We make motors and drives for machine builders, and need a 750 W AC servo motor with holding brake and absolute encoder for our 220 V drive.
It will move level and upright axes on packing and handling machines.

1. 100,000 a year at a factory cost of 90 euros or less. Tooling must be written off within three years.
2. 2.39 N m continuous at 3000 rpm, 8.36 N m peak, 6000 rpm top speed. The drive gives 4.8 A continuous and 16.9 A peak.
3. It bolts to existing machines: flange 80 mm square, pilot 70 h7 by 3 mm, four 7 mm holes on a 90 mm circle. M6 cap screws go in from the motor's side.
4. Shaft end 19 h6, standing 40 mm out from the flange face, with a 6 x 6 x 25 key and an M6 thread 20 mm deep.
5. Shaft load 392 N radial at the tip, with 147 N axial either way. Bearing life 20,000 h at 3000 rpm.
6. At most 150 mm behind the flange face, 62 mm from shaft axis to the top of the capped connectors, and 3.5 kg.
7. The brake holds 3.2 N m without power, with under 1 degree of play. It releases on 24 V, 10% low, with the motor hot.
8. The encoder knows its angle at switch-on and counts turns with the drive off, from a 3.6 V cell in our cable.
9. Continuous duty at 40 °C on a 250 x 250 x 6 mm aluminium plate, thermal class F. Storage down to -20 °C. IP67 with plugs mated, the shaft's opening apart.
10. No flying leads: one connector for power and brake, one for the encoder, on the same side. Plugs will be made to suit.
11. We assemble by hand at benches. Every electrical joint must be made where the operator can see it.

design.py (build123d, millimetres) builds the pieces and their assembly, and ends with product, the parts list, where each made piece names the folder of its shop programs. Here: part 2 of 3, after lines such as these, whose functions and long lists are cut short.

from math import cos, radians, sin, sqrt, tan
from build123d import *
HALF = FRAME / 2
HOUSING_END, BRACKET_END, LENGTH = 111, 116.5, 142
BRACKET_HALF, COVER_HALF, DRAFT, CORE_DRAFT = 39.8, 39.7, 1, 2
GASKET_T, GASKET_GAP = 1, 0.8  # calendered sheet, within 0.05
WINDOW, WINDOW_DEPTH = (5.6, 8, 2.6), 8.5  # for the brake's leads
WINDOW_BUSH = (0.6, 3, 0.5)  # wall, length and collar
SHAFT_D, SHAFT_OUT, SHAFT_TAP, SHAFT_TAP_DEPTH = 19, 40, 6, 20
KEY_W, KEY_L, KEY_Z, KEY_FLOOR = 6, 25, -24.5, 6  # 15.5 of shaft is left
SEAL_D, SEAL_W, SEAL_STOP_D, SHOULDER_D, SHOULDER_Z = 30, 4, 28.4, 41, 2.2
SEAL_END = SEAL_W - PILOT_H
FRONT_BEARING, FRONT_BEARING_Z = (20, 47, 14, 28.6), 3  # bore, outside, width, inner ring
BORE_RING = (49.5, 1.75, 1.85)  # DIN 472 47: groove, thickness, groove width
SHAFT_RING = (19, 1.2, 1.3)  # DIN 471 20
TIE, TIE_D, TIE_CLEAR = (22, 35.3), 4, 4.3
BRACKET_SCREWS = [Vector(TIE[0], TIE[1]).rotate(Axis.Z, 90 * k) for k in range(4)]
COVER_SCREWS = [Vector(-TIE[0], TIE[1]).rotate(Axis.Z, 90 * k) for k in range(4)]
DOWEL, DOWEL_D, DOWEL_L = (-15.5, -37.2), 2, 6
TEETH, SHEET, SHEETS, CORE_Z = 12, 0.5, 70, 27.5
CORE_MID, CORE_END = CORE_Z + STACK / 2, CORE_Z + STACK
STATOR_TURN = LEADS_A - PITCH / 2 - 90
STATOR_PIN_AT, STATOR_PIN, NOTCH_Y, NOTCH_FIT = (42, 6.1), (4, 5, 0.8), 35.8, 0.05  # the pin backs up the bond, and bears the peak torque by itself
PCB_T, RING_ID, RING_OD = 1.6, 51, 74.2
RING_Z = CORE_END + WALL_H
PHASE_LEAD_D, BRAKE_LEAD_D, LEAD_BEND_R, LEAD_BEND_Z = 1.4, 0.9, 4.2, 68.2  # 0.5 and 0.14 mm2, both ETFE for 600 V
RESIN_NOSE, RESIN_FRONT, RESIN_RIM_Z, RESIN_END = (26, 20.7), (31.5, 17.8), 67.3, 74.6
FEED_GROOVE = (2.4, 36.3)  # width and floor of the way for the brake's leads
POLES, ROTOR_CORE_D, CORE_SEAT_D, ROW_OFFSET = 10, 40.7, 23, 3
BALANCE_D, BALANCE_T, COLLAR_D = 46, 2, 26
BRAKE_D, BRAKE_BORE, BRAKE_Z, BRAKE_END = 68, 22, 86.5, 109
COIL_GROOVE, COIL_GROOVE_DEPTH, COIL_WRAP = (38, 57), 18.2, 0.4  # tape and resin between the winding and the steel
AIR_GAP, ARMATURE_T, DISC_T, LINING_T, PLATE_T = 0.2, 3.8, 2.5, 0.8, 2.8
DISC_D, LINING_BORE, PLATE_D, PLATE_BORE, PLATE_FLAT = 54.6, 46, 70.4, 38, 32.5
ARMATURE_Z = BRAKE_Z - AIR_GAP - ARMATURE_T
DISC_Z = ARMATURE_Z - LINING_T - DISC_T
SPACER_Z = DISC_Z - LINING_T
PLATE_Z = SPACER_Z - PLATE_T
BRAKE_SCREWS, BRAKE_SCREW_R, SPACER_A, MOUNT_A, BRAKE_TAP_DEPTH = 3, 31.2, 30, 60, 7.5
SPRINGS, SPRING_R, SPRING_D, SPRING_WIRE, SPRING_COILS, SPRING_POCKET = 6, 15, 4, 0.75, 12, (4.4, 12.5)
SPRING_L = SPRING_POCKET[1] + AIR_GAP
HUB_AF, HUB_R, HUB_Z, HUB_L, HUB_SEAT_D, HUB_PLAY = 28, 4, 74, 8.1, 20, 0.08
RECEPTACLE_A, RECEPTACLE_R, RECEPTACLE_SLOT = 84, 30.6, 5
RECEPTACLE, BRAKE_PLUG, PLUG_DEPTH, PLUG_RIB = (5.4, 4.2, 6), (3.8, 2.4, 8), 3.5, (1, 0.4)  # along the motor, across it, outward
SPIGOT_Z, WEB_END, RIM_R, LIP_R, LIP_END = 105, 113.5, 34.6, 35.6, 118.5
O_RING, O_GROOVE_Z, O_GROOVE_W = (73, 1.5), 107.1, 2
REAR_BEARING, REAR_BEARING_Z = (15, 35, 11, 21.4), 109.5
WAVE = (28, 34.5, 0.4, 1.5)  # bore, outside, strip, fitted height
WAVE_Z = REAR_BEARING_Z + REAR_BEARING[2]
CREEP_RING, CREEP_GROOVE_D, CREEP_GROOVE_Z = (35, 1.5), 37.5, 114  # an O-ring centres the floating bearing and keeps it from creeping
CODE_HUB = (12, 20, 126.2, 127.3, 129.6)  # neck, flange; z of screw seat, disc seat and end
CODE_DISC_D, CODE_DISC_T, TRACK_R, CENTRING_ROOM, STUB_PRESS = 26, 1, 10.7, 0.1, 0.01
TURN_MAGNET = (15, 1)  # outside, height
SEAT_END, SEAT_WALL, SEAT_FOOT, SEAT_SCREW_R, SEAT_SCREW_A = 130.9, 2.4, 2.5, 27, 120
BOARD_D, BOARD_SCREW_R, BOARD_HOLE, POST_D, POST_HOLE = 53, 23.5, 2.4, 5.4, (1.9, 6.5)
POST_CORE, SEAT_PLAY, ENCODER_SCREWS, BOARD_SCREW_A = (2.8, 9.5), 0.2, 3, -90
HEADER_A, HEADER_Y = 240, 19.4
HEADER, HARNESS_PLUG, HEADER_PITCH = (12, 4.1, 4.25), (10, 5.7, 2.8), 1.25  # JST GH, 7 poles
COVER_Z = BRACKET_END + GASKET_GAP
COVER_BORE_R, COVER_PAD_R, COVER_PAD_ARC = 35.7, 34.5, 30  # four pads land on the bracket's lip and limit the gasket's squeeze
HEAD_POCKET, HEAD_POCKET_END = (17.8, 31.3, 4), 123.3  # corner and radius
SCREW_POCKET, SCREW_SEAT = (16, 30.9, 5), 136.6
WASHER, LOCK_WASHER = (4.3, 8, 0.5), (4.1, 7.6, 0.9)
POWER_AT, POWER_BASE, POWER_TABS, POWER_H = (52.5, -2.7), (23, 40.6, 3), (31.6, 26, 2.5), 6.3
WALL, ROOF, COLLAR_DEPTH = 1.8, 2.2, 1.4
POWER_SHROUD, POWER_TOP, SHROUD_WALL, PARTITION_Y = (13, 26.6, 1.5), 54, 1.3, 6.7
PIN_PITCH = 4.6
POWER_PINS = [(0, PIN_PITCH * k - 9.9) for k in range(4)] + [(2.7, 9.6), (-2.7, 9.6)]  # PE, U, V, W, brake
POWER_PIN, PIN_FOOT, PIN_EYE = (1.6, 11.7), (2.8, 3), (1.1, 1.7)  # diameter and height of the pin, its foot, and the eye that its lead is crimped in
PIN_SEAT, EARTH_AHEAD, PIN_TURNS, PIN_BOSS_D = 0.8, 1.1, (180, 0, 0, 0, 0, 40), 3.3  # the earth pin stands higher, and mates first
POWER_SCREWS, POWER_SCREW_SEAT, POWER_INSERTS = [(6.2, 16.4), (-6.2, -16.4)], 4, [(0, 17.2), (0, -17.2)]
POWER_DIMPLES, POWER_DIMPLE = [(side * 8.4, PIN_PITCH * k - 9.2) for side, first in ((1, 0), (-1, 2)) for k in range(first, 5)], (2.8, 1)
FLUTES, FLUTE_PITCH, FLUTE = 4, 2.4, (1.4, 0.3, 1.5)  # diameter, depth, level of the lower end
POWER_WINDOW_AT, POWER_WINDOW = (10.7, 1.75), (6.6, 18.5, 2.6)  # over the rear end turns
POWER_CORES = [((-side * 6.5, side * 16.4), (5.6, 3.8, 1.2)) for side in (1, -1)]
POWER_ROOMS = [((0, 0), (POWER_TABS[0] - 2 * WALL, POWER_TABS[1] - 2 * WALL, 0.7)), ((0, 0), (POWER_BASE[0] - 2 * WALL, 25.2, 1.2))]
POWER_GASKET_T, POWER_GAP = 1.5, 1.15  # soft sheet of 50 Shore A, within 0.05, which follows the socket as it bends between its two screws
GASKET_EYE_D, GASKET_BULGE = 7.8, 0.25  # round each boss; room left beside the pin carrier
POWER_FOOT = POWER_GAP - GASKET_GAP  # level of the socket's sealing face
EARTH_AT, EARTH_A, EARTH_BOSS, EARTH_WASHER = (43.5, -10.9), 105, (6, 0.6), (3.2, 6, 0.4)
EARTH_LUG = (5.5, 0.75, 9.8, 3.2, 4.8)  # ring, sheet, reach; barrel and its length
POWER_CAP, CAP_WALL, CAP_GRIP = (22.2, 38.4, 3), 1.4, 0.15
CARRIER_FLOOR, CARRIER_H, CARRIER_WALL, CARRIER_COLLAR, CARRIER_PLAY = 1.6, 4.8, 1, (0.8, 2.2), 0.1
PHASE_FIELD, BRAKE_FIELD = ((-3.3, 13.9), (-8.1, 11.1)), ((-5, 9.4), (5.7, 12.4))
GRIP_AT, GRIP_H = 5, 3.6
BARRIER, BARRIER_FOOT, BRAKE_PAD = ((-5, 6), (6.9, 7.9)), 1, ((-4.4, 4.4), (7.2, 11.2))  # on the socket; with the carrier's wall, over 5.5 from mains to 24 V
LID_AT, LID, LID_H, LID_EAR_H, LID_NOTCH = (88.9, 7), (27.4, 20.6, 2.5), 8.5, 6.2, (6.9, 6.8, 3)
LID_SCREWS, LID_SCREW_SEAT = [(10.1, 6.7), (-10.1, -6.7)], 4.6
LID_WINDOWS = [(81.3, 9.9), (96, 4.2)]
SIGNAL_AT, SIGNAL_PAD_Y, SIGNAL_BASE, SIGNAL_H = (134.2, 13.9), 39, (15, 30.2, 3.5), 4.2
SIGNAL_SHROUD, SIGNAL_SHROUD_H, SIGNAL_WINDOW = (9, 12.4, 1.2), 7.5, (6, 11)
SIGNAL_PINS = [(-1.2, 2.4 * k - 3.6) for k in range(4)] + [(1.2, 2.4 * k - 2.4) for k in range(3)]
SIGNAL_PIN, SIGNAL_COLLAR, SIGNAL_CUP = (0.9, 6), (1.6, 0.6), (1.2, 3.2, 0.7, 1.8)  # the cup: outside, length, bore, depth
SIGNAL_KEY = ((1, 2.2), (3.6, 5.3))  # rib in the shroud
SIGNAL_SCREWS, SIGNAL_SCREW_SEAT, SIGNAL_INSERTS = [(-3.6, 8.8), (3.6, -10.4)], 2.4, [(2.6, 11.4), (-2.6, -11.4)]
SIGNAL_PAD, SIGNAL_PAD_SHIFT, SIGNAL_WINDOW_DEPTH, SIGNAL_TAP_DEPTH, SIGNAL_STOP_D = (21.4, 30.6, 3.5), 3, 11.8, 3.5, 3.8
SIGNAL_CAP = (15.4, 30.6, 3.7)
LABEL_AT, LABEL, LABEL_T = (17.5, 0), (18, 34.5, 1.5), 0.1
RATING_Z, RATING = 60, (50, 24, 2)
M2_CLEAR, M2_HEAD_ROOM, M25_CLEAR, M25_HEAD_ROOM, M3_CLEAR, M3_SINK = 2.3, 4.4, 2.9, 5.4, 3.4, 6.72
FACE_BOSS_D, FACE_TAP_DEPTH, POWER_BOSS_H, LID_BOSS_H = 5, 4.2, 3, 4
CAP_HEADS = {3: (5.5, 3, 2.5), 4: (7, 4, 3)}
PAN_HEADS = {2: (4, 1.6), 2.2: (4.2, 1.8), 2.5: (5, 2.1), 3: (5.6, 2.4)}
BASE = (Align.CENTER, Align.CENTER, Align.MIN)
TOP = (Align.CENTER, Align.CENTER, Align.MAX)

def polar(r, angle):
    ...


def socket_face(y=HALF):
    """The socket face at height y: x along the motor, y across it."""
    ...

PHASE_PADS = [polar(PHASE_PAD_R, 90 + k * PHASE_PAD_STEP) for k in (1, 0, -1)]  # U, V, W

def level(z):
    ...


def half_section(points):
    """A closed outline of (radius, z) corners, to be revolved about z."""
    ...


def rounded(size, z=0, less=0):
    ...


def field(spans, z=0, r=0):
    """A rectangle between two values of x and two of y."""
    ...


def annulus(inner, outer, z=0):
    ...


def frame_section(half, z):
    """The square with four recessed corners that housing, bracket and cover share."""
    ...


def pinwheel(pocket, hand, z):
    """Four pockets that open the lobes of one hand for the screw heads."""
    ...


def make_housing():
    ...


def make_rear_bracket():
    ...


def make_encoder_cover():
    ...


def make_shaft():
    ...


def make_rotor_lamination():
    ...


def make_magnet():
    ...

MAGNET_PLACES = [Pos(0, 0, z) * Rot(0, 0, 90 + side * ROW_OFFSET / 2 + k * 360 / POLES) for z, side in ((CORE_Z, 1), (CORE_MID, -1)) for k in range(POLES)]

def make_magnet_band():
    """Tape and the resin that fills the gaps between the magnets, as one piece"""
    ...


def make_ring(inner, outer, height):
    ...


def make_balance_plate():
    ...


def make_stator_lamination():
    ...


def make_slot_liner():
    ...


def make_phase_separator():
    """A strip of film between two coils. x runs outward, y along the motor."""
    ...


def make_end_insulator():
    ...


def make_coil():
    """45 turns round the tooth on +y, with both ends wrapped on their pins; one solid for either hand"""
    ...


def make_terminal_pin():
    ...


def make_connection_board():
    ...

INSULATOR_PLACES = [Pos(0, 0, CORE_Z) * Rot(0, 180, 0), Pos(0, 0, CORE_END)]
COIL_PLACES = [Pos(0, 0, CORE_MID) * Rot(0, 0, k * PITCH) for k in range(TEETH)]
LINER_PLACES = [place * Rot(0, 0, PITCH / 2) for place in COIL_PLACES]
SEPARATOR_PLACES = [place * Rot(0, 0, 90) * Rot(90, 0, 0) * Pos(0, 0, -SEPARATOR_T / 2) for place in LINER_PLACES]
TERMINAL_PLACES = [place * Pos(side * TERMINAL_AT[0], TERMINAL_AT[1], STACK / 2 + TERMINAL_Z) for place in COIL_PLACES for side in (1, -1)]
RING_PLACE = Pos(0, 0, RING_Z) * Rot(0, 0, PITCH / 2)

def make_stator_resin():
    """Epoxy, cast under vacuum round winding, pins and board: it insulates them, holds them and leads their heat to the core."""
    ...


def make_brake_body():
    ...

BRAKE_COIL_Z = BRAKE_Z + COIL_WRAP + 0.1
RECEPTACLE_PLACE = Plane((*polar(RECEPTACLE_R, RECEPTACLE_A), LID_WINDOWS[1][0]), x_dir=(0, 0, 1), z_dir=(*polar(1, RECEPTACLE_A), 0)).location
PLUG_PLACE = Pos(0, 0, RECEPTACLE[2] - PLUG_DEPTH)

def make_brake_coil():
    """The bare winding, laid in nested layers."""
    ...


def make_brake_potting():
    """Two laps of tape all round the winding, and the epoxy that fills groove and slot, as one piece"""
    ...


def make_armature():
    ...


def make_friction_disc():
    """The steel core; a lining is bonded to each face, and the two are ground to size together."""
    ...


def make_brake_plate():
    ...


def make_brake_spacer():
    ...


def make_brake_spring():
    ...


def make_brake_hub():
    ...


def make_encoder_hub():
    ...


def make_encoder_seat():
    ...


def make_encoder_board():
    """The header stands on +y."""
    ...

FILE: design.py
def make_harness_plug():
    with BuildPart() as plug:
        with Locations((0, 0.8 - HEADER[1] / 2, 0.8)):
            Box(*HARNESS_PLUG, align=(Align.CENTER, Align.MIN, Align.MIN))
    return plug.part


def make_header():
    plug = make_harness_plug()
    with BuildPart() as header:
        Box(*HEADER, align=BASE)
        add(plug, mode=Mode.SUBTRACT)
    return header.part


# ---------------------------------------------------------------- sockets, caps and lead cover

def power_hollow(less=0):
    """The room for the leads under the power socket, and the cores beside its inserts."""
    with BuildPart() as hollow:
        for at, size in POWER_ROOMS + POWER_CORES:
            with BuildPart(mode=Mode.PRIVATE) as room:
                extrude(rounded(size, 0, -less), POWER_H - ROOF + less, taper=DRAFT)
            with Locations(at):
                add(room.part)
    return hollow.part


def boss_seats(spots, height, less=0):
    """The pockets that sit on the housing's bosses."""
    with BuildPart() as seats:
        with Locations(*spots):
            Cylinder(FACE_BOSS_D / 2 + 0.1 + less, height - GASKET_GAP + less, align=BASE)
    return seats.part


def shroud(size, z, height):
    """The wall round a socket's pins."""
    with BuildPart() as wall:
        extrude(rounded(size, z), height, taper=DRAFT)
        extrude(rounded(size, z, SHROUD_WALL), height, taper=-DRAFT / 2, mode=Mode.SUBTRACT)
    return wall.part


POWER_SHROUD_H = POWER_TOP - HALF - GASKET_GAP - POWER_H
POWER_PIN_PLACES = [Pos(*p, PIN_SEAT + EARTH_AHEAD * (k == 0)) * Rot(0, 0, turn) for k, (p, turn) in enumerate(zip(POWER_PINS, PIN_TURNS))]  # on the carrier
SIGNAL_PIN_PLACES = [Pos(*p, SIGNAL_H - COLLAR_DEPTH) for p in SIGNAL_PINS]


def make_pin_carrier():
    """Lies on the housing and lines its window. Pins and leads are laid in from above, each phase in a lane of its own."""
    (front, rear), (low, _) = PHASE_FIELD
    parting, half, (collar, depth) = BRAKE_FIELD[1][0], CARRIER_WALL / 2, CARRIER_COLLAR
    lanes_end, phases = POWER_WINDOW_AT[0] - POWER_WINDOW[0] / 2, [v for _, v in POWER_PINS[1:4]]
    walls = [field(((front, front + CARRIER_WALL), (low, parting + CARRIER_WALL))), field(((front, rear), (parting, parting + CARRIER_WALL))),
             *[field(((front, lanes_end), (v - PIN_PITCH / 2 - half, v - PIN_PITCH / 2 + half))) for v in phases]]
    grip = field(((GRIP_AT - half, GRIP_AT + half), (low + half, parting + half)))
    window = rounded(POWER_WINDOW, 0, CARRIER_PLAY), rounded(POWER_WINDOW, 0, CARRIER_PLAY + collar)
    with BuildSketch() as openings:  # one for the phases, one for the brake's leads
        with Locations(POWER_WINDOW_AT):
            add(window[1])
        add(walls[1], mode=Mode.SUBTRACT)
    with BuildPart() as carrier:
        for spans in (PHASE_FIELD, BRAKE_FIELD):
            extrude(field(spans, r=0.7 * half), CARRIER_FLOOR)
        with Locations(POWER_PINS[0]):
            Cylinder(PIN_FOOT[0] / 2 + CARRIER_WALL, CARRIER_FLOOR + EARTH_AHEAD, align=BASE)
        with BuildSketch():
            with Locations(POWER_WINDOW_AT):
                add(window[0])
        extrude(amount=-depth)
        chamfer(carrier.edges().group_by(Axis.Z)[0], 0.3)
        with BuildSketch(level(CARRIER_FLOOR)):
            add(walls)
        extrude(amount=CARRIER_H - CARRIER_FLOOR, taper=DRAFT / 2)
        with BuildSketch(level(CARRIER_FLOOR)):  # slots that grip the phase leads' insulation
            add(grip)
            with Locations(*[(GRIP_AT, v) for v in phases]):
                Rectangle(2 * CARRIER_WALL, PHASE_LEAD_D, mode=Mode.SUBTRACT)
        extrude(amount=GRIP_H - CARRIER_FLOOR)
        extrude(openings.sketch, CARRIER_H, both=True, mode=Mode.SUBTRACT)
        with Locations(*POWER_PIN_PLACES):
            Cylinder(PIN_FOOT[0] / 2 + 0.03, PIN_FOOT[1], align=BASE, mode=Mode.SUBTRACT)
    return carrier.part


def make_power_socket():
    roof, feet = POWER_H - ROOF, PIN_SEAT + PIN_FOOT[1] - GASKET_GAP
    with BuildPart() as socket:
        for size in (POWER_BASE, POWER_TABS):
            extrude(rounded(size, POWER_FOOT), POWER_H - POWER_FOOT, taper=DRAFT)
        add(power_hollow(), mode=Mode.SUBTRACT)
        add(boss_seats(POWER_SCREWS, POWER_BOSS_H), mode=Mode.SUBTRACT)
        add(shroud(POWER_SHROUD, POWER_H, POWER_SHROUD_H))
        with BuildSketch(level(POWER_H)):  # partition that keys the plug
            with Locations((0, PARTITION_Y)):
                Rectangle(POWER_SHROUD[0] - SHROUD_WALL, SHROUD_WALL)
        extrude(amount=POWER_SHROUD_H - 0.5, taper=DRAFT)
        extrude(field(BARRIER, roof), BARRIER_FOOT - roof, taper=DRAFT / 2)
        extrude(field(BRAKE_PAD, roof, 1), feet - roof)  # pad and bosses hold the pins down on their carrier
        with Locations(*[(*p, feet) for p in POWER_PINS[1:4]]):
            Cylinder(PIN_BOSS_D / 2, roof - feet, align=BASE)
        with Locations(*[Pos(0, 0, PIN_FOOT[1] - GASKET_GAP) * place * Rot(180, 0, 0) for place in POWER_PIN_PLACES]):
            CounterSinkHole(POWER_PIN[0] / 2 + 0.03, POWER_PIN[0] / 2 + 0.3, POWER_H, 90)
        with Locations((0, 0, POWER_H)):
            with Locations(*POWER_SCREWS):
                CounterBoreHole(M25_CLEAR / 2, M25_HEAD_ROOM / 2, POWER_H - POWER_SCREW_SEAT)
            with Locations(*POWER_INSERTS):
                Hole(3.5 / 2, 5)
            with Locations(*POWER_DIMPLES):
                Hole(POWER_DIMPLE[0] / 2, POWER_DIMPLE[1])
        with BuildSketch(level(FLUTE[2])):
            with GridLocations(FLUTE_PITCH, POWER_BASE[1] + FLUTE[0] - 2 * FLUTE[1], FLUTES, 2):
                Circle(FLUTE[0] / 2)
        extrude(amount=POWER_H, taper=-DRAFT, mode=Mode.SUBTRACT)
    return socket.part


def make_encoder_socket():
    pin = signal_pin_blank()
    with BuildPart() as socket:
        extrude(rounded(SIGNAL_BASE), SIGNAL_H, taper=DRAFT)
        extrude(rounded((*SIGNAL_WINDOW, 1.5)), SIGNAL_H - ROOF, taper=DRAFT, mode=Mode.SUBTRACT)
        add(shroud(SIGNAL_SHROUD, SIGNAL_H, SIGNAL_SHROUD_H))
        extrude(field(SIGNAL_KEY, SIGNAL_H), SIGNAL_SHROUD_H, taper=DRAFT / 2)  # refuses a plug that is turned round
        with Locations(*SIGNAL_SCREWS):  # feet that limit the gasket's squeeze
            Cylinder(SIGNAL_STOP_D / 2, GASKET_GAP, align=TOP)
        with Locations(*SIGNAL_PIN_PLACES):  # moulded in
            add(pin, mode=Mode.SUBTRACT)
        with Locations((0, 0, SIGNAL_H)):
            with Locations(*SIGNAL_SCREWS):
                CounterBoreHole(M2_CLEAR / 2, M2_HEAD_ROOM / 2, SIGNAL_H - SIGNAL_SCREW_SEAT)
            with Locations(*SIGNAL_INSERTS):
                Hole(3 / 2)
    return socket.part


def pin_tip(d, height):
    return [(d / 2, height - d / 5), (0.3 * d, height), (0, height)]


def power_pin_outline():
    return [(0, 0), (PIN_FOOT[0] / 2, 0), (PIN_FOOT[0] / 2, PIN_FOOT[1]), (POWER_PIN[0] / 2, PIN_FOOT[1]), *pin_tip(*POWER_PIN)]


def make_power_pin():
    """Its lead passes through the eye in the foot, which is crimped on it and then soldered."""
    with BuildPart() as pin:
        revolve(half_section(power_pin_outline()), Axis.Z)
        with Locations(Pos(0, 0, PIN_EYE[1]) * Rot(0, 90, 0)):
            Hole(PIN_EYE[0] / 2)
    return pin.part


def signal_pin_outline():
    """From the cup's rim to the tip; the collar's underside is z = 0."""
    (collar, thick), (cup, length, _, _) = SIGNAL_COLLAR, SIGNAL_CUP
    return [(cup / 2, -length), (cup / 2, 0), (collar / 2, 0), (collar / 2, thick), (SIGNAL_PIN[0] / 2, thick), *pin_tip(*SIGNAL_PIN)]


def signal_pin_blank():
    with BuildPart() as pin:
        revolve(half_section([(0, -SIGNAL_CUP[1]), *signal_pin_outline()]), Axis.Z)
    return pin.part


def make_signal_pin():
    """Its lead is soldered into the cup."""
    _, length, bore, depth = SIGNAL_CUP
    with BuildPart() as pin:
        add(signal_pin_blank())
        with Locations((0, 0, -length)):
            Cylinder(bore / 2, depth, align=BASE, mode=Mode.SUBTRACT)
    return pin.part


def cap_skin(size, height, edge):
    with BuildPart() as skin:
        extrude(rounded(size), height, taper=DRAFT)
        fillet(skin.edges().group_by(Axis.Z)[-1], edge)
    return skin.part


def make_cap(size, grips, inside, edge):
    """A soft cap whose inner sleeve is pushed over a socket's shroud."""
    with BuildPart() as room:
        extrude(rounded(size, 0, CAP_WALL), inside, taper=DRAFT)
        fillet(room.edges().group_by(Axis.Z)[-1], edge / 2)
    with BuildPart() as cap:
        add(cap_skin(size, inside + CAP_WALL, edge))
        add(room.part, mode=Mode.SUBTRACT)
        extrude(rounded(grips, 1, -0.65), inside - 0.5, taper=-DRAFT)
        extrude(rounded(grips, 0, CAP_GRIP), inside, taper=DRAFT, mode=Mode.SUBTRACT)
    return cap.part


def make_power_cap():
    return make_cap(POWER_CAP, POWER_SHROUD, POWER_SHROUD_H + 0.1, 1)


def make_encoder_cap():
    return make_cap(SIGNAL_CAP, SIGNAL_SHROUD, SIGNAL_SHROUD_H + 0.1, 2)


def lid_top(less=0, z=0):
    """The lead cover's raised part: its outline less the two screw corners."""
    (length, width, r), (cut_l, cut_w, cut_r) = LID, LID_NOTCH
    x, y, u, v = length / 2 - less, width / 2 - less, length / 2 - cut_l - less, width / 2 - cut_w - less
    with BuildSketch(level(z)) as outline:
        corners = [((x, -y), r - less / 2), ((x, v), 1.5 - less / 3), ((u, v), cut_r + less), ((u, y), 1.5 - less / 3)]
        corners += [((-a, -b), radius) for (a, b), radius in corners]
        Polygon(*[at for at, _ in corners], align=None)
        for at, radius in corners:
            fillet(outline.vertices().sort_by_distance((*at, 0))[0], radius)
    return outline.sketch


def lid_block(less, height, edge):
    with BuildPart() as block:
        loft([lid_top(less), lid_top(less + height * tan(radians(DRAFT)), height)], ruled=True)
        fillet(block.edges().group_by(Axis.Z)[-1], edge)
    return block.part


def lid_skin():
    with BuildPart() as skin:
        add(lid_block(0, LID_H, 0.7))
        extrude(rounded(LID, 0, -0.1), LID_EAR_H, taper=DRAFT)
    return skin.part


def make_lead_cover():
    with BuildPart() as cover:
        add(lid_skin())
        add(lid_block(WALL - 0.2, LID_H - WALL, 0.5), mode=Mode.SUBTRACT)
        with Locations(*[(*at, LID_EAR_H) for at in LID_SCREWS]):
            CounterBoreHole(M25_CLEAR / 2, M25_HEAD_ROOM / 2, LID_EAR_H - LID_SCREW_SEAT)
        add(boss_seats(LID_SCREWS, LID_BOSS_H), mode=Mode.SUBTRACT)
    return cover.part


def make_brake_plug():
    """Goes in along -z; the rib keys it."""
    with BuildPart() as plug:
        Box(*BRAKE_PLUG, align=BASE)
        with Locations((BRAKE_PLUG[0] / 4, BRAKE_PLUG[1] / 2)):
            Box(*PLUG_RIB, BRAKE_PLUG[2], align=(Align.CENTER, Align.MIN, Align.MIN))
    return plug.part


def make_brake_receptacle():
    plug = make_brake_plug()
    with BuildPart() as receptacle:
        Box(*RECEPTACLE, align=BASE)
        with Locations(PLUG_PLACE):
            add(plug, mode=Mode.SUBTRACT)
    return receptacle.part


def make_earth_lug():
    ring, sheet, reach, barrel, length = EARTH_LUG
    with BuildPart() as lug:
        with BuildSketch():
            Circle(ring / 2)
            Rectangle(reach, barrel, align=(Align.MIN, Align.CENTER))
            Circle(EARTH_WASHER[0] / 2, mode=Mode.SUBTRACT)
        extrude(amount=sheet)
        with BuildSketch(Plane.YZ.offset(reach)):
            with Locations((0, barrel / 2 + 0.1)):
                Circle(barrel / 2 - 0.1)
        extrude(amount=-length)
    return lug.part


def make_window_bush():
    """Keeps the leads off the edges of a window; the collar's underside is z = 0."""
    wall, length, collar = WINDOW_BUSH
    with BuildPart() as bush:
        extrude(rounded(WINDOW, 0, -0.1), -length)
        extrude(rounded(WINDOW, 0, -collar), wall)
        extrude(rounded(WINDOW, -length, wall - 0.1), length + wall, mode=Mode.SUBTRACT)
    return bush.part


# ---------------------------------------------------------------- gaskets

def make_cover_gasket():
    with BuildPart() as gasket:
        extrude(frame_section(COVER_HALF - 0.1, 0), GASKET_T)
        extrude(pinwheel(HEAD_POCKET, 1, 0), GASKET_T, mode=Mode.SUBTRACT)
        Hole(COVER_BORE_R)
        with Locations(*COVER_SCREWS):
            Hole(TIE_CLEAR / 2)
    return gasket.part


def make_power_gasket():
    """A narrow band round the leads' room, so that two screws squeeze it all round; an eye on each boss locates it."""
    with BuildPart() as gasket:
        with BuildSketch():
            for _, size in POWER_ROOMS:
                add(rounded(size, 0, -WALL))
            with Locations(*POWER_SCREWS):
                Circle(GASKET_EYE_D / 2)
            for (_, size), room in zip(POWER_ROOMS, (GASKET_BULGE, 0)):
                add(rounded(size, 0, -room), mode=Mode.SUBTRACT)
        extrude(amount=POWER_GASKET_T)
        with Locations(*POWER_SCREWS):
            Hole(FACE_BOSS_D / 2 + 0.05)
    return gasket.part


def make_lead_gasket():
    with BuildPart() as gasket:
        extrude(rounded(LID, 0, -0.1), GASKET_T)
        extrude(lid_top(WALL - 0.2), GASKET_T, mode=Mode.SUBTRACT)
        with Locations(*LID_SCREWS):
            Hole(FACE_BOSS_D / 2 + 0.05)
    return gasket.part


def make_signal_gasket():
    with BuildPart() as gasket:
        extrude(rounded(SIGNAL_BASE), GASKET_T)
        extrude(rounded((*SIGNAL_WINDOW, 1.5)), GASKET_T, mode=Mode.SUBTRACT)
        with Locations(*SIGNAL_SCREWS):
            Hole(SIGNAL_STOP_D / 2 + 0.05)
    return gasket.part


# ---------------------------------------------------------------- standard parts

def make_inner_ring(size):
    return make_ring(size[0], size[3], size[2])


def make_outer_ring(size):
    with BuildPart() as ring:
        extrude(annulus(size[3] + 0.6, size[1]), size[2])
        chamfer(ring.edges().filter_by(GeomType.CIRCLE).sort_by(SortBy.RADIUS)[-2:], 0.3)
    return ring.part


def make_circlip(groove, thick, width, lug):
    """An open ring with two plier eyes; width and lug are negative for a ring that sits in a bore."""
    with BuildPart() as clip:
        with BuildSketch():
            add(annulus(*sorted((groove, groove + 2 * width))))
            eyes = [(groove / 2 + lug * 0.55, side * (abs(lug) / 2 + 1.5)) for side in (1, -1)]
            eyes = [Vector(eye).normalized() * (groove / 2 + lug * 0.55) for eye in eyes]
            with Locations(*eyes):
                Circle(abs(lug) / 2)
                Circle(abs(lug) / 4.5, mode=Mode.SUBTRACT)
            with Locations((groove / 2, 0)):
                Rectangle(4 * abs(lug), 3.4, mode=Mode.SUBTRACT)
        extrude(amount=thick)
    return clip.part


def make_oil_seal():
    """The closed face is z = 0; the open side, with the lip, faces the oil."""
    lip, r = SHAFT_D / 2, SEAL_D / 2 + 0.1
    with BuildPart() as seal:
        revolve(half_section([(lip + 0.8, 0), (r - 0.5, 0), (r, 0.5), (r, SEAL_W), (r - 1.6, SEAL_W), (r - 1.6, 1.4), (lip + 2, 1.4), (lip + 2, SEAL_W - 0.4),
                              (lip + 0.6, SEAL_W - 0.4), (lip - 0.1, SEAL_W - 1.1), (lip - 0.1, SEAL_W - 1.5), (lip + 0.8, 1.4)]), Axis.Z)
    return seal.part


def make_o_ring(bore, cord):
    with BuildPart() as ring:
        Torus((bore + cord) / 2, cord / 2)
    return ring.part


def make_wave_washer():
    bore, outside, strip, height = WAVE
    swing = (height - strip) / 2
    rims = [Edge.make_spline([Vector(*polar(d / 2, a), swing * (1 + cos(radians(3 * a)))) for a in range(0, 360, 10)], periodic=True) for d in (bore, outside)]
    with BuildPart() as washer:
        add(Solid.extrude(Face.make_surface_from_curves(*rims), (0, 0, strip)))
    return washer.part


def make_key():
    with BuildPart() as key:
        with BuildSketch():
            SlotOverall(KEY_L, KEY_W + 0.02)
        extrude(amount=KEY_W)
        chamfer(key.edges().filter_by(Plane.XY), 0.25)
    return key.part


def make_dowel():
    with BuildPart() as dowel:
        Cylinder(DOWEL_D / 2, DOWEL_L, align=BASE)
        chamfer(dowel.edges().filter_by(GeomType.CIRCLE), 0.2)
    return dowel.part

def make_spring_pin():
    d, length, wall = STATOR_PIN
    with BuildPart() as pin:
        extrude(annulus(d - 2 * wall, d), length)
        Box(d, wall, length, align=(Align.MIN, Align.CENTER, Align.MIN), mode=Mode.SUBTRACT)
    return pin.part


def make_label(size):
    with BuildPart() as label:
        extrude(rounded(size), LABEL_T)
    return label.part


def make_insert(d, length):
    with BuildPart() as insert:
        extrude(annulus(d, d + 1), -length)
    return insert.part


def shank(d, length, point=0.12):
    return [(0, -length), (d / 2 - point * d, -length), (d / 2, point * d - length)]


def make_cap_screw(d, length):
    head, high, key = CAP_HEADS[d]
    with BuildPart() as screw:
        revolve(half_section([*shank(d, length), (d / 2, 0), (head / 2, 0), (head / 2, 0.9 * high), (0.45 * head, high), (0, high)]), Axis.Z)
        with BuildSketch(level(high)):
            RegularPolygon(key / 2, 6, major_radius=False)
        extrude(amount=-0.55 * high, mode=Mode.SUBTRACT)
    return screw.part


def make_sunk_screw(length):
    with BuildPart() as screw:
        revolve(half_section([*shank(3, length), (1.5, 1.5 - M3_SINK / 2), (M3_SINK / 2, 0), (0, 0)]), Axis.Z)
        with BuildSketch():
            RegularPolygon(1, 6, major_radius=False)
        extrude(amount=-1.3, mode=Mode.SUBTRACT)
    return screw.part


def make_pan_screw(d, length, point=0.12):
    head, high = PAN_HEADS[d]
    with BuildPart() as screw:
        revolve(half_section([*shank(d, length, point), (d / 2, 0), (head / 2, 0), (head / 2, high), (0, high)]), Axis.Z)
        fillet(screw.edges().group_by(Axis.Z)[-1], 0.55 * high)
        with BuildSketch(level(high)):
            Rectangle(0.52 * head, 0.13 * head)
            Rectangle(0.13 * head, 0.52 * head)
        extrude(amount=-0.6 * high, mode=Mode.SUBTRACT)
    return screw.part


# ---------------------------------------------------------------- places

AXIS_Z = HALF + LABEL_T
MOTOR = Plane((0, 0, AXIS_Z), x_dir=(0, 0, 1), z_dir=(1, 0, 0)).location
STATOR = MOTOR * Rot(0, 0, STATOR_TURN)
FACE = MOTOR * socket_face().location
POWER = FACE * Pos(*POWER_AT, GASKET_GAP)
LEAD_COVER = FACE * Pos(*LID_AT, GASKET_GAP)
SIGNAL = MOTOR * socket_face(SIGNAL_PAD_Y).location * Pos(*SIGNAL_AT, GASKET_GAP)
BOARD = MOTOR * Pos(0, 0, SEAT_END) * Rot(0, 0, HEADER_A - 90)
CARRIER = FACE * Pos(*POWER_AT, 0)
PLUG = MOTOR * RECEPTACLE_PLACE * PLUG_PLACE
EARTH = FACE * Pos(*EARTH_AT, EARTH_BOSS[1] + EARTH_WASHER[2]) * Rot(0, 0, EARTH_A)
UNDER = Pos(0, 0, -(GASKET_GAP + GASKET_T) / 2)  # a gasket is squeezed alike from both sides
FLIP = Rot(0, 180, 0)
LEAD_H = PIN_SEAT + PIN_EYE[1]  # of the leads in their lanes


def axial(z, turn=0):
    return MOTOR * Pos(0, 0, z) * Rot(0, 0, turn)


def around(r, count, start, z):
    return [MOTOR * Pos(*polar(r, start + k * 360 / count), z) for k in range(count)]


def spot(place, at, way=None):
    """A point, or a cable's point with its direction, in the product's frame."""
    point = (place * Pos(*at)).position
    if way is None:
        return [round(v, 2) for v in point]
    heading = ((place * Pos(*at) * Pos(*way)).position - point).normalized()
    return ["frame", [round(v, 2) for v in point], [round(v, 3) for v in heading]]


def lead(d, colour, *points):
    return {"d": d, "finish": colour + " plastic", "through": list(points)}


def into_pin(k):
    """The last points of a lead: its stripped end lies in the eye of the k-th power pin."""
    return [spot(CARRIER * POWER_PIN_PLACES[k], (x, 0, PIN_EYE[1]), (-1, 0, 0)) for x in (PIN_FOOT[0] / 2, 0)]


def phase_lead(k, colour):
    """From its pad forward through the resin, up through the window over the end turns, and along its lane."""
    pad, v, straight = STATOR * RING_PLACE * Pos(*PHASE_PADS[k]), POWER_PINS[k + 1][1], LEAD_BEND_Z - RING_Z
    return lead(PHASE_LEAD_D, colour, spot(pad, (0, 0, 0), (0, 0, -1)), spot(pad, (0, 0, straight), (0, 0, -1)),
                spot(pad, (0, LEAD_BEND_R - 0.7, straight - LEAD_BEND_R + 0.1), (0, 1, -0.2)),
                spot(CARRIER, (GRIP_AT + 2.2, v, LEAD_H), (-1, 0, 0)), *into_pin(k + 1))


def brake_feed(k, colour):
    """From the plug through the lead cover, down its first window, along the resin's groove and up through the carrier to its pin."""
    side, window, groove = k - 0.5, LID_WINDOWS[0], FEED_GROOVE[1] + 0.55
    round_the_pin = [spot(CARRIER, (POWER_PINS[4][0], POWER_PINS[4][1] + 2.1, LEAD_H), (-1, 0, 0))] * k
    return lead(BRAKE_LEAD_D, colour, spot(PLUG, (-HEADER_PITCH * side, 0, BRAKE_PLUG[2]), (0, 0, 1)),
                spot(FACE, (LID_AT[0], LID_AT[1] + 2 * side, 5 - 1.4 * side), (-1, 0.3, 0)),
                spot(FACE, (window[0] + 1.2, window[1] - 0.5 + 1.2 * side, 0), (0, 0, -1)),
                spot(FACE, (window[0] - 2.2, window[1] - 1.8 + 1.2 * side, -3.9), (-1, -0.5, 0)),
                spot(STATOR, (side, groove, RESIN_END), (0, 0, -1)), spot(STATOR, (side, groove, RESIN_RIM_Z - 0.4), (0, 0, -1)),
                spot(CARRIER, (POWER_WINDOW_AT[0] + 0.8, 8.7 + side, -0.5), (-0.1, 0, 1)),
                spot(CARRIER, (GRIP_AT + 2.2, 9.9 + 1.1 * side, LEAD_H), (-1, 0.3 * k, 0)), *round_the_pin, *into_pin(4 + k))


def brake_coil_lead(k, colour):
    """In the potting, from the winding to the receptacle."""
    out, side = MOTOR * RECEPTACLE_PLACE, HEADER_PITCH * (0.5 - k)
    return lead(BRAKE_LEAD_D, colour, spot(out, (side, 0, COIL_GROOVE[1] / 2 - COIL_WRAP - RECEPTACLE_R), (0, 0, 1)), spot(out, (side, 0, 0), (0, 0, 1)))


def earth_lead():
    """From its lug in a loop to the first pin."""
    return lead(PHASE_LEAD_D, "green", spot(EARTH, (EARTH_LUG[2], 0, EARTH_LUG[3] / 2), (1, 0, 0)),
                spot(CARRIER, (-8, 6, LEAD_H), (1, 0, 0)), spot(CARRIER, (-4.2, 2, LEAD_H), (0, -1, 0)),
                spot(CARRIER, (-5.5, -5.7, LEAD_H + EARTH_AHEAD), (0, -1, 0)), *into_pin(0))


def signal_lead(k, colour):
    """From the keyed plug on the encoder board, in a service loop round the board, into the cup of its pin."""
    (u, v), z = sorted(SIGNAL_PINS, key=lambda pin: pin[1])[k], SEAT_END + 2 + 0.8 * k
    loop = [spot(MOTOR, (*polar(31, a), z), (*polar(1, a - 90), 0)) for a in (HEADER_A - 25, 160, 115)]
    return lead(0.7, colour, spot(BOARD, (HEADER_PITCH * (k - 3), HEADER_Y + 4.45, PCB_T + 2.2), (0, 1, 0)), *loop,
                spot(SIGNAL, (u, v - 4.5, -12.5), (0, 1, 0)),
                spot(SIGNAL, (u, v, -8), (0, 0, 1)),
                spot(SIGNAL, (u, v, SIGNAL_H - COLLAR_DEPTH - SIGNAL_CUP[1] + SIGNAL_CUP[3]), (0, 0, 1)))


def copies(name, count, first=1):
    return [f"{name}-{k}" for k in range(first, first + count)]


def put(names, way, travel):
    return {"put": [names] if isinstance(names, str) else names, "from": way, "travel": travel}


def made(folder, material, finish, **more):
    return {"folder": folder, "material": material, "finish": finish, **more}


def bought(name, material, finish, grams, **more):
    return {"bought": name, "material": material, "finish": finish, "grams": grams, **more}


if __name__ == "__main__":
    stator_lamination, rotor_lamination = make_stator_lamination(), make_rotor_lamination()
    insulator, liner, coil, separator = make_end_insulator(), make_slot_liner(), make_coil(), make_phase_separator()
    magnet, balance_plate, spring, spacer = make_magnet(), make_balance_plate(), make_brake_spring(), make_brake_spacer()
    power_pin, signal_pin, window_bush = make_power_pin(), make_signal_pin(), make_window_bush()
    terminal_pin, lining = make_terminal_pin(), make_ring(LINING_BORE, DISC_D, LINING_T)
    power_insert, signal_insert, washer, lock_washer = make_insert(2.5, 4), make_insert(2, 3), make_ring(*WASHER), make_ring(*LOCK_WASHER)
    bracket_screw, cover_screw, mount_screw, plate_screw = make_cap_screw(4, 14), make_cap_screw(4, 30), make_cap_screw(3, 10), make_sunk_screw(16)
    seat_screw, face_screw, signal_screw, board_screw = make_pan_screw(3, 6), make_pan_screw(2.5, 5), make_pan_screw(2, 6), make_pan_screw(2.2, 6.5, 0.41)
    assembly = Compound(children=[
        MOTOR * make_housing(),  # Housing-1
        MOTOR * make_rear_bracket(),  # Rear bracket-1
        MOTOR * make_encoder_cover(),  # Encoder cover-1
        axial(COVER_Z) * UNDER * make_cover_gasket(),  # Cover gasket-1
        axial(O_GROOVE_Z + O_GROOVE_W / 2) * make_o_ring(*O_RING),  # O-ring-1
        axial(CREEP_GROOVE_Z + O_GROOVE_W / 2) * make_o_ring(*CREEP_RING),  # Bearing O-ring-1
        MOTOR * Pos(*DOWEL, HOUSING_END - DOWEL_L / 2) * make_dowel(),  # Dowel-1
        *[axial(BRACKET_END) * Pos(p) * bracket_screw for p in BRACKET_SCREWS],  # Bracket screw
        *[axial(SCREW_SEAT) * Pos(p) * washer for p in COVER_SCREWS],  # Washer
        *[axial(SCREW_SEAT + WASHER[2]) * Pos(p) * lock_washer for p in COVER_SCREWS],  # Spring washer
        *[axial(SCREW_SEAT + WASHER[2] + LOCK_WASHER[2]) * Pos(p) * cover_screw for p in COVER_SCREWS],  # Cover screw
        axial(SEAL_END) * FLIP * make_oil_seal(),  # Oil seal-1
        axial(FRONT_BEARING_Z) * make_outer_ring(FRONT_BEARING),  # Front bearing outer-1
        axial(FRONT_BEARING_Z) * make_inner_ring(FRONT_BEARING),  # Front bearing inner-1
        axial(FRONT_BEARING_Z + FRONT_BEARING[2]) * make_circlip(*BORE_RING[:2], -3.6, -6),  # Bore ring-1
        axial(FRONT_BEARING_Z - SHAFT_RING[1]) * make_circlip(*SHAFT_RING[:2], 2.4, 4),  # Shaft ring-1
        axial(REAR_BEARING_Z) * make_outer_ring(REAR_BEARING),  # Rear bearing outer-1
        axial(REAR_BEARING_Z) * make_inner_ring(REAR_BEARING),  # Rear bearing inner-1
        axial(WAVE_Z) * make_wave_washer(),  # Wave washer-1
        *[STATOR * Pos(0, 0, CORE_Z + k * SHEET) * stator_lamination for k in range(SHEETS)],  # Stator lamination
        *[STATOR * place * insulator for place in INSULATOR_PLACES],  # End insulator
        *[STATOR * place * terminal_pin for place in TERMINAL_PLACES],  # Terminal pin
        *[STATOR * place * liner for place in LINER_PLACES],  # Slot liner
        *[STATOR * place * coil for place in COIL_PLACES],  # Coil
        *[STATOR * place * separator for place in SEPARATOR_PLACES],  # Phase separator
        STATOR * RING_PLACE * make_connection_board(),  # Connection board-1
        STATOR * make_stator_resin(),  # Stator resin-1
        MOTOR * make_shaft(),  # Shaft-1
        MOTOR * Plane((0, -KEY_FLOOR, KEY_Z), x_dir=(0, 0, 1), z_dir=(0, -1, 0)).location * make_key(),  # Key-1
        *[axial(z) * balance_plate for z in (CORE_Z - BALANCE_T, CORE_END)],  # Balance plate
        *[axial(CORE_Z + k * SHEET) * rotor_lamination for k in range(SHEETS // 2)],  # Rotor lamination
        *[axial(CORE_MID + (k + 1) * SHEET) * FLIP * rotor_lamination for k in range(SHEETS // 2)],  # Rotor lamination
        *[MOTOR * place * magnet for place in MAGNET_PLACES],  # Magnet
        MOTOR * make_magnet_band(),  # Magnet band-1
        axial(HUB_Z) * make_brake_hub(),  # Brake hub-1
        axial(DISC_Z) * make_friction_disc(),  # Friction disc-1
        *[axial(z) * lining for z in (SPACER_Z, DISC_Z + DISC_T)],  # Brake lining
        MOTOR * make_brake_body(),  # Brake body-1
        axial(BRAKE_COIL_Z) * make_brake_coil(),  # Brake coil-1
        MOTOR * make_brake_potting(),  # Brake potting-1
        MOTOR * RECEPTACLE_PLACE * make_brake_receptacle(),  # Brake receptacle-1
        *[place * spring for place in around(SPRING_R, SPRINGS, 0, BRAKE_Z - AIR_GAP)],  # Brake spring
        axial(ARMATURE_Z) * make_armature(),  # Armature-1
        *[place * spacer for place in around(BRAKE_SCREW_R, BRAKE_SCREWS, SPACER_A, SPACER_Z)],  # Brake spacer
        axial(PLATE_Z) * make_brake_plate(),  # Brake plate-1
        *[place * FLIP * plate_screw for place in around(BRAKE_SCREW_R, BRAKE_SCREWS, SPACER_A, PLATE_Z)],  # Plate screw
        *[place * mount_screw for place in around(BRAKE_SCREW_R, BRAKE_SCREWS, MOUNT_A, WEB_END)],  # Brake screw
        MOTOR * make_encoder_hub(),  # Encoder hub-1
        axial(CODE_HUB[3]) * make_ring(CODE_HUB[0] + CENTRING_ROOM, CODE_DISC_D, CODE_DISC_T),  # Code disc-1
        axial(CODE_HUB[3] + CODE_DISC_T) * make_ring(CODE_HUB[0] + CENTRING_ROOM, *TURN_MAGNET),  # Turn magnet-1
        axial(CODE_HUB[2]) * make_cap_screw(3, 8),  # Hub screw-1
        axial(WEB_END) * make_encoder_seat(),  # Encoder seat-1
        *[place * seat_screw for place in around(SEAT_SCREW_R, ENCODER_SCREWS, SEAT_SCREW_A, WEB_END + SEAT_FOOT)],  # Seat screw
        BOARD * make_encoder_board(),  # Encoder board-1
        *[place * board_screw for place in around(BOARD_SCREW_R, ENCODER_SCREWS, MOUNT_A, SEAT_END + PCB_T)],  # Board screw
        BOARD * Pos(0, HEADER_Y, PCB_T) * make_header(),  # Encoder header-1
        BOARD * Pos(0, HEADER_Y, PCB_T) * make_harness_plug(),  # Harness plug-1
        SIGNAL * UNDER * make_signal_gasket(),  # Encoder socket gasket-1
        SIGNAL * make_encoder_socket(),  # Encoder socket-1
        *[SIGNAL * place * signal_pin for place in SIGNAL_PIN_PLACES],  # Signal pin
        *[SIGNAL * Pos(*p, SIGNAL_H) * signal_insert for p in SIGNAL_INSERTS],  # Encoder socket insert
        *[SIGNAL * Pos(*p, SIGNAL_SCREW_SEAT) * signal_screw for p in SIGNAL_SCREWS],  # Encoder socket screw
        SIGNAL * Pos(0, 0, SIGNAL_H) * make_encoder_cap(),  # Encoder cap-1
        FACE * Pos(*STATOR_PIN_AT, NOTCH_Y - HALF) * make_spring_pin(),  # Stator pin-1
        *[FACE * Pos(*at, 0) * window_bush for at in LID_WINDOWS],  # Window bush
        EARTH * Pos(0, 0, -EARTH_WASHER[2]) * make_ring(*EARTH_WASHER),  # Earth washer-1
        EARTH * make_earth_lug(),  # Earth lug-1
        EARTH * Pos(0, 0, EARTH_LUG[1]) * make_pan_screw(3, 5),  # Earth screw-1
        CARRIER * Pos(0, 0, (POWER_GAP - POWER_GASKET_T) / 2) * make_power_gasket(),  # Power socket gasket-1
        POWER * make_power_socket(),  # Power socket-1
        CARRIER * make_pin_carrier(),  # Pin carrier-1
        *[CARRIER * place * power_pin for place in POWER_PIN_PLACES],  # Power pin
        *[POWER * Pos(*p, POWER_H) * power_insert for p in POWER_INSERTS],  # Power socket insert
        *[POWER * Pos(*p, POWER_SCREW_SEAT) * face_screw for p in POWER_SCREWS],  # Power socket screw
        POWER * Pos(0, 0, POWER_H) * make_power_cap(),  # Power cap-1
        PLUG * make_brake_plug(),  # Brake plug-1
        LEAD_COVER * UNDER * make_lead_gasket(),  # Lead cover gasket-1
        LEAD_COVER * make_lead_cover(),  # Lead cover-1
        *[LEAD_COVER * Pos(*p, LID_SCREW_SEAT) * face_screw for p in LID_SCREWS],  # Lead cover screw
        FACE * Pos(*LABEL_AT, 0) * make_label(LABEL),  # Warning label-1
        MOTOR * Plane((-HALF, 0, RATING_Z), x_dir=(0, 0, 1), z_dir=(-1, 0, 0)).location * make_label(RATING),  # Rating label-1
    ])

    FRONT, REAR, OUT = [-1, 0, 0], [1, 0, 0], [0, -1, 0]
    stator_sheets, rotor_sheets = copies("Stator lamination", SHEETS), copies("Rotor lamination", SHEETS)
    coils, liners, separators, magnets = copies("Coil", TEETH), copies("Slot liner", TEETH), copies("Phase separator", TEETH), copies("Magnet", 2 * POLES)
    power_pins, signal_pins = copies("Power pin", len(POWER_PINS)), copies("Signal pin", len(SIGNAL_PINS))
    terminal_pins, linings, bushes = copies("Terminal pin", 2 * TEETH), copies("Brake lining", 2), copies("Window bush", len(LID_WINDOWS))
    LOCKED = [(["Hub screw-1"], "Shaft-1"), (copies("Plate screw", BRAKE_SCREWS) + copies("Brake screw", BRAKE_SCREWS), "Brake body-1"),
              (copies("Seat screw", ENCODER_SCREWS), "Rear bracket-1"), (copies("Encoder socket screw", 2), "Encoder cover-1"),
              (copies("Bracket screw", 4) + copies("Power socket screw", 2) + copies("Lead cover screw", 2), "Housing-1")]
    PAINT, BLACK, RUBBER = "#2d2b26 paint", "#2a2b29 plastic", "black rubber"

    product = {
        "name": "AC servo motor 750 W with brake and absolute encoder",
        "yearly": 100000,
        "pieces": {
            "Housing": made("housing", "aluminium A380", PAINT),
            "Rear bracket": made("rear_bracket", "aluminium A380", PAINT),
            "Encoder cover": made("encoder_cover", "aluminium A380", "#2f2e2b paint"),
            "Shaft": made("shaft", "steel C45", "steel"),
            "Stator lamination": made("stator_lamination", "electrical steel M400-50A", "steel"),
            "Rotor lamination": made("rotor_lamination", "electrical steel M400-50A", "steel"),
            "Balance plate": made("balance_plate", "brass C260", "brass"),
            "End insulator": made("end_insulator", "PA6-GF30 V0", "#e6e0cc plastic"),
            "Slot liner": made("slot_liner", "PET", "white plastic", flexible=True),  # a class F laminate with a PET core
            "Phase separator": made("phase_separator", "PET", "white plastic", flexible=True),  # the same laminate
            "Connection board": made("connection_board", "FR4", "green plastic"),
            "Brake body": made("brake_body", "sintered steel", "steel"),
            "Brake hub": made("brake_hub", "sintered steel", "steel"),
            "Brake spacer": made("brake_spacer", "sintered steel", "steel"),
            "Armature": made("armature", "mild steel S235", "steel"),
            "Brake plate": made("brake_plate", "mild steel S235", "steel"),
            "Friction disc": made("friction_disc", "mild steel S235", "steel"),
            "Brake spring": made("brake_spring", "spring steel", "steel"),
            "Encoder hub": made("encoder_hub", "aluminium 6061-T6", "aluminium"),
            "Encoder seat": made("encoder_seat", "PPS-GF40", "#3c3226 plastic"),
            "Encoder board": made("encoder_board", "FR4", "green plastic"),
            "Power socket": made("power_socket", "PBT-GF30 V0", BLACK),
            "Pin carrier": made("pin_carrier", "PBT-GF30 V0", BLACK),
            "Encoder socket": made("encoder_socket", "PBT-GF30 V0", BLACK),
            "Lead cover": made("lead_cover", "PA6-GF30 V0", "#333431 plastic"),
            "Power pin": made("power_pin", "brass C260", "gold"),
            "Signal pin": made("signal_pin", "brass C260", "gold"),
            "Power cap": made("power_cap", "TPE", "#333431 plastic"),
            "Encoder cap": made("encoder_cap", "TPE", "#333431 plastic"),
            "Window bush": made("window_bush", "silicone", "#b5482f rubber"),
            "Cover gasket": made("cover_gasket", "rubber NBR", RUBBER),
            "Power socket gasket": made("power_gasket", "rubber NBR", RUBBER),
            "Encoder socket gasket": made("signal_gasket", "rubber NBR", RUBBER),
            "Lead cover gasket": made("lead_gasket", "rubber NBR", RUBBER),
            "Coil": bought("enamelled copper wire 0.69 grade 2, class H, 45 turns: stator winding 220 V 4.8 A", "copper", "copper", 16),
            "Terminal pin": bought("tinned terminal pin 0.8 x 9, pointed, knurled foot", "phosphor bronze", "tin", 0.04),
            "Stator resin": bought("epoxy casting resin, mineral filled, class H, 0.8 W/m K", "epoxy resin", "#3a3430 plastic", 40),
            "Brake coil": bought("enamelled copper wire 0.28, 1320 turns, self-bonding: brake winding 24 V 10.5 W", "copper", "copper", 110),
            "Brake potting": bought("class F insulating tape and epoxy potting resin", "epoxy resin", "#3a3430 plastic", 5),
            "Brake lining": bought("friction lining for holding brakes 54.6 x 46 x 0.8, resin-bonded, dry friction 0.45, to 250 C", "friction lining", "#5a4632 plastic", 1.1),
            "Magnet": bought("NdFeB magnet N48SH, crowned arc segment 11.8 x 17.5 x 3.5, nickel plated", "steel", "nickel", 4.4),
            "Magnet band": bought("glass banding tape with epoxy resin, class H", "glass fibre", "#c9b36a plastic", 10),
            "Code disc": bought("reflective glass code disc 26 x 12 x 1 for the iC-PZ2656, absolute tracks", "glass", "chrome", 1),
            "Turn magnet": bought("NdFeB ring magnet 15 x 12 x 1, magnetised across, to 150 C", "steel", "nickel", 0.5),
            "Front bearing outer": {"bought": "BEARING 6204"},
            "Front bearing inner": {"bought": "BEARING 6204"},
            "Rear bearing outer": {"bought": "BEARING 6202"},
            "Rear bearing inner": {"bought": "BEARING 6202"},
            "Bore ring": bought("circlip DIN 472 47 x 1.75", "spring steel", "blackened steel", 7, flexible=True),
            "Shaft ring": bought("circlip DIN 471 20 x 1.2", "spring steel", "blackened steel", 1.4, flexible=True),
            "Wave washer": bought("wave spring washer 28 x 34.5 x 0.4, free height 3, preload 70 N", "spring steel", "blackened steel", 1, flexible=True),
            "Oil seal": bought("radial shaft seal form A 19 x 30 x 4 FKM", "rubber FKM", RUBBER, 3),
            "O-ring": {"bought": "ORING 73x1.5"},
            "Bearing O-ring": {"bought": "ORING 35x1.5"},
            "Key": bought("parallel key DIN 6885 A 6 x 6 x 25", "steel C45", "steel", 6.7),
            "Dowel": {"bought": "ISO2338 2x6"},
            "Stator pin": bought("slotted spring pin ISO 8752 4 x 5", "spring steel", "blackened steel", 0.3),
            "Bracket screw": {"bought": "ISO4762 M4x14", "finish": "steel"},
            "Cover screw": {"bought": "ISO4762 M4x30", "finish": "blackened steel"},
            "Washer": bought("washer DIN 433 M4, captive", "steel", "blackened steel", 0.15),
            "Spring washer": bought("spring washer DIN 127 B M4, captive", "spring steel", "blackened steel", 0.2),
            "Plate screw": {"bought": "ISO10642 M3x16"},
            "Brake screw": {"bought": "ISO4762 M3x10"},
            "Hub screw": {"bought": "ISO4762 M3x8"},
            "Seat screw": {"bought": "ISO7045 M3x6"},
            "Board screw": {"bought": "TAPPING 2.2x6.5"},
            "Earth screw": {"bought": "ISO7045 M3x5"},
            "Earth washer": bought("serrated lock washer DIN 6798 A 3.2", "spring steel", "zinc steel", 0.05),
            "Power socket screw": {"bought": "ISO7045 M2.5x5", "finish": "blackened steel"},
            "Encoder socket screw": {"bought": "ISO7045 M2x6", "finish": "blackened steel"},
            "Lead cover screw": {"bought": "ISO7045 M2.5x5", "finish": "blackened steel"},
            "Power socket insert": {"bought": "INSERT M2.5x4"},
            "Encoder socket insert": {"bought": "INSERT M2x3"},
            "Earth lug": bought("crimp ring terminal M3, 0.5 to 1.25 mm2", "copper", "tin", 0.5),
            "Brake plug": bought("keyed plug with friction lock, 2 poles, 1.25 mm pitch, 1 A, 125 C", "PA6", "white plastic", 0.1),
            "Brake receptacle": bought("keyed receptacle, 2 poles, 1.25 mm pitch, 1 A, 125 C", "PA6", "#e6e0cc plastic", 0.15),
            "Encoder header": bought("connector JST GH, 7 poles, 1 A, 105 C: header and plug", "PA6", "#e6e0cc plastic", 0.3),
            "Harness plug": bought("connector JST GH, 7 poles, 1 A, 105 C: header and plug", "PA6", "white plastic", 0.2),
            "Warning label": bought("self-adhesive polyester label 18 x 34.5, printed with the warnings and the hot-surface sign ISO 7010 W017", "PET", "white plastic", 0.1),
            "Rating label": bought("self-adhesive polyester label 50 x 24", "PET", "white plastic", 0.2),
        },
        "bodies": {
            "frame": ["Housing-1"],
            "rotor": ["Shaft-1", "Key-1", *copies("Balance plate", 2), *rotor_sheets, *magnets, "Magnet band-1", "Brake hub-1", "Friction disc-1", *linings,
                      "Front bearing inner-1", "Shaft ring-1", "Rear bearing inner-1", "Encoder hub-1", "Code disc-1", "Turn magnet-1", "Hub screw-1"],
            "armature": ["Armature-1"],
        },
        "joins": [
            *[[a, b, "glue"] for sheets in (stator_sheets, rotor_sheets) for a, b in zip(sheets, sheets[1:])],  # the strip's bonding varnish, baked
            *[[sheet, "Housing-1", "press"] for sheet in stator_sheets],  # the stack is coated with retaining compound and shrunk in as one
            *[[sheet, "Shaft-1", "glue"] for sheet in rotor_sheets],  # retaining compound; the tabs carry the torque
            ["End insulator-1", stator_sheets[0], "glue"], ["End insulator-2", stator_sheets[-1], "glue"],  # the stator's resin, as in the next two lines
            *[[c, own, "glue"] for c, own in zip(coils, liners)],
            *[[piece, "Stator resin-1", "glue"] for piece in (*coils, *separators, *copies("End insulator", 2), "Connection board-1")],
            *[[pin, "End insulator-2", "press"] for pin in terminal_pins],
            *[[pin, piece, "solder"] for k, pin in enumerate(terminal_pins) for piece in (coils[k // 2], "Connection board-1")],
            *[[m, piece, "glue"] for k, m in enumerate(magnets) for piece in ("Magnet band-1", f"Balance plate-{k // POLES + 1}")],
            *[[piece, "Shaft-1", "press"] for piece in (*copies("Balance plate", 2), "Brake hub-1")],  # put on hot
            *[[piece, "Shaft-1", "press"] for piece in ("Key-1", "Front bearing inner-1", "Rear bearing inner-1", "Encoder hub-1")],
            ["Front bearing outer-1", "Housing-1", "press"],  # with retaining compound for 175 C, against creep and end float when hot
            *[[piece, "Housing-1", "press"] for piece in ("Oil seal-1", *bushes)],
            *[[piece, "Housing-1", "press"] for piece in ("Dowel-1", "Stator pin-1")],
            *[[piece, "Brake potting-1", "glue"] for piece in ("Brake body-1", "Brake coil-1", "Brake receptacle-1")],
            ["Brake plug-1", "Brake receptacle-1", "press"], *[[piece, "Friction disc-1", "glue"] for piece in linings],
            *[[piece, "Encoder hub-1", "glue"] for piece in ("Code disc-1", "Turn magnet-1")], ["Encoder header-1", "Encoder board-1", "solder"],
            *[["Encoder socket-1", pin, "overmould"] for pin in signal_pins],
            *[[insert, f"{kind} socket-1", "press"] for kind in ("Power", "Encoder") for insert in copies(f"{kind} socket insert", 2)],  # knurled and set hot
            *[[f"{kind} cap-1", f"{kind} socket-1", "press"] for kind in ("Power", "Encoder")],  # dust caps, pulled off by hand before the plugs go on
            *[[piece, "Housing-1", "glue"] for piece in ("Warning label-1", "Rating label-1")],  # their own adhesive
            *[[screw, piece, "glue"] for screws, piece in LOCKED for screw in screws],  # thread lock of medium strength, which a key undoes
        ],
        "joints": [
            {"name": "shaft", "type": "hinge", "on": "frame", "moves": "rotor", "at": [0, 0, AXIS_Z], "axis": REAR, "after": {"brake release": AIR_GAP}},
            # The springs shut the brake; the brake coil opens it, also hot and at 21.6 V, until the linings have worn to a gap of 0.35
            {"name": "brake release", "type": "slide", "on": "frame", "moves": "armature", "at": [ARMATURE_Z, 0, AXIS_Z], "axis": REAR, "range": [0, AIR_GAP]},
        ],
        "stops": [
            {"joint": "brake release", "at": 0, "between": ["Armature-1", "Brake lining-2"]},
            {"joint": "brake release", "at": AIR_GAP, "between": ["Armature-1", "Brake body-1"]},
        ],
        "springs": [{"copy": f"Brake spring-{k + 1}", "from": ["armature", spot(place, (0, 0, 0))], "to": ["frame", spot(place, (0, 0, SPRING_L))]}
                    for k, place in enumerate(around(SPRING_R, SPRINGS, 0, BRAKE_Z - AIR_GAP))],
        # 0.54 N m an ampere when hot, 6000 rpm at the most; at rated load the case reaches about 100 C and the winding 130 C, in a room of 40 C
        "drives": [{"joint": "shaft", "by": ["Coil-1", "Magnet-1"], "rated": 2.39, "peak": 8.36, "speed": 36000, "brake": True}],
        "tools": [{"on": "Shaft-1", "at": [-SHAFT_OUT, 0, AXIS_Z], "payload_kg": 40}],
        # Rails, all from the servo drive in its cabinet, which also holds the fuses, the overload trip, the stop button's input and safe torque off:
        # 220 V three-phase PWM, 4.8 A rated, 16.9 A peak: power pins 2 to 4, leads of 0.5 mm2, connection board, terminal pins, 12 coils in star
        # protective earth: power pin 1, green lead, ring lug on a serrated washer, with its own screw in the housing
        # 24 V, 0.44 A from the drive's brake relay, which has the surge suppressor: power pins 5 and 6, a lane of their own, plug under the lead cover, brake coil
        # 5 V, 0.15 A, 3.6 V from the cell on the cable, RS-485 pair and shield: 7 signal pins, harness, encoder board
        "cables": [
            *[phase_lead(k, colour) for k, colour in enumerate(("black", "red", "white"))],
            earth_lead(),
            *[brake_feed(k, colour) for k, colour in enumerate(("brown", "blue"))],
            *[brake_coil_lead(k, colour) for k, colour in enumerate(("brown", "blue"))],
            *[signal_lead(k, colour) for k, colour in enumerate(("red", "black", "blue", "purple", "brown", "orange", "grey"))],
        ],
        "order": [
            put("Housing-1", REAR, 10),
            {"group": "stator", "steps": [
                *[put(sheet, REAR, 5) for sheet in stator_sheets],
                put(liners, REAR, 50), put("End insulator-1", FRONT, 10), put("End insulator-2", REAR, 15), put(terminal_pins, REAR, 10),
                *[{"put": [c], "in_place": "wound"} for c in coils],  # the winder wraps each start and finish on its pin
                put(separators, REAR, 60), put("Connection board-1", REAR, 10), {"put": ["Stator resin-1"], "in_place": "poured"}]},
            # The bare housing is at 150 C. The phase leads lie in the groove round the end turns, the brake's leads in theirs along the resin
            put("@stator", REAR, 95), put("Stator pin-1", OUT, 10),

            # Once it is cold, the bearing and its ring go in through the stator's bore
            put(["Front bearing outer-1", "Front bearing inner-1"], REAR, 110), put("Bore ring-1", REAR, 100),
            # While the rear is open, the leads are lifted out through the windows, then crimped in their pins and laid in the carrier from above
            put(bushes, OUT, 10), put("Earth washer-1", OUT, 10), put("Earth lug-1", OUT, 10), put("Earth screw-1", OUT, 10),
            put("Pin carrier-1", OUT, 10), put(power_pins, OUT, 10), put("Power socket gasket-1", OUT, 15),
            {"group": "power socket", "steps": [put("Power socket-1", OUT, 15), put(copies("Power socket insert", 2), OUT, 15)]},
            put("@power socket", OUT, 15), put(copies("Power socket screw", 2), OUT, 20), put("Dowel-1", REAR, 10),
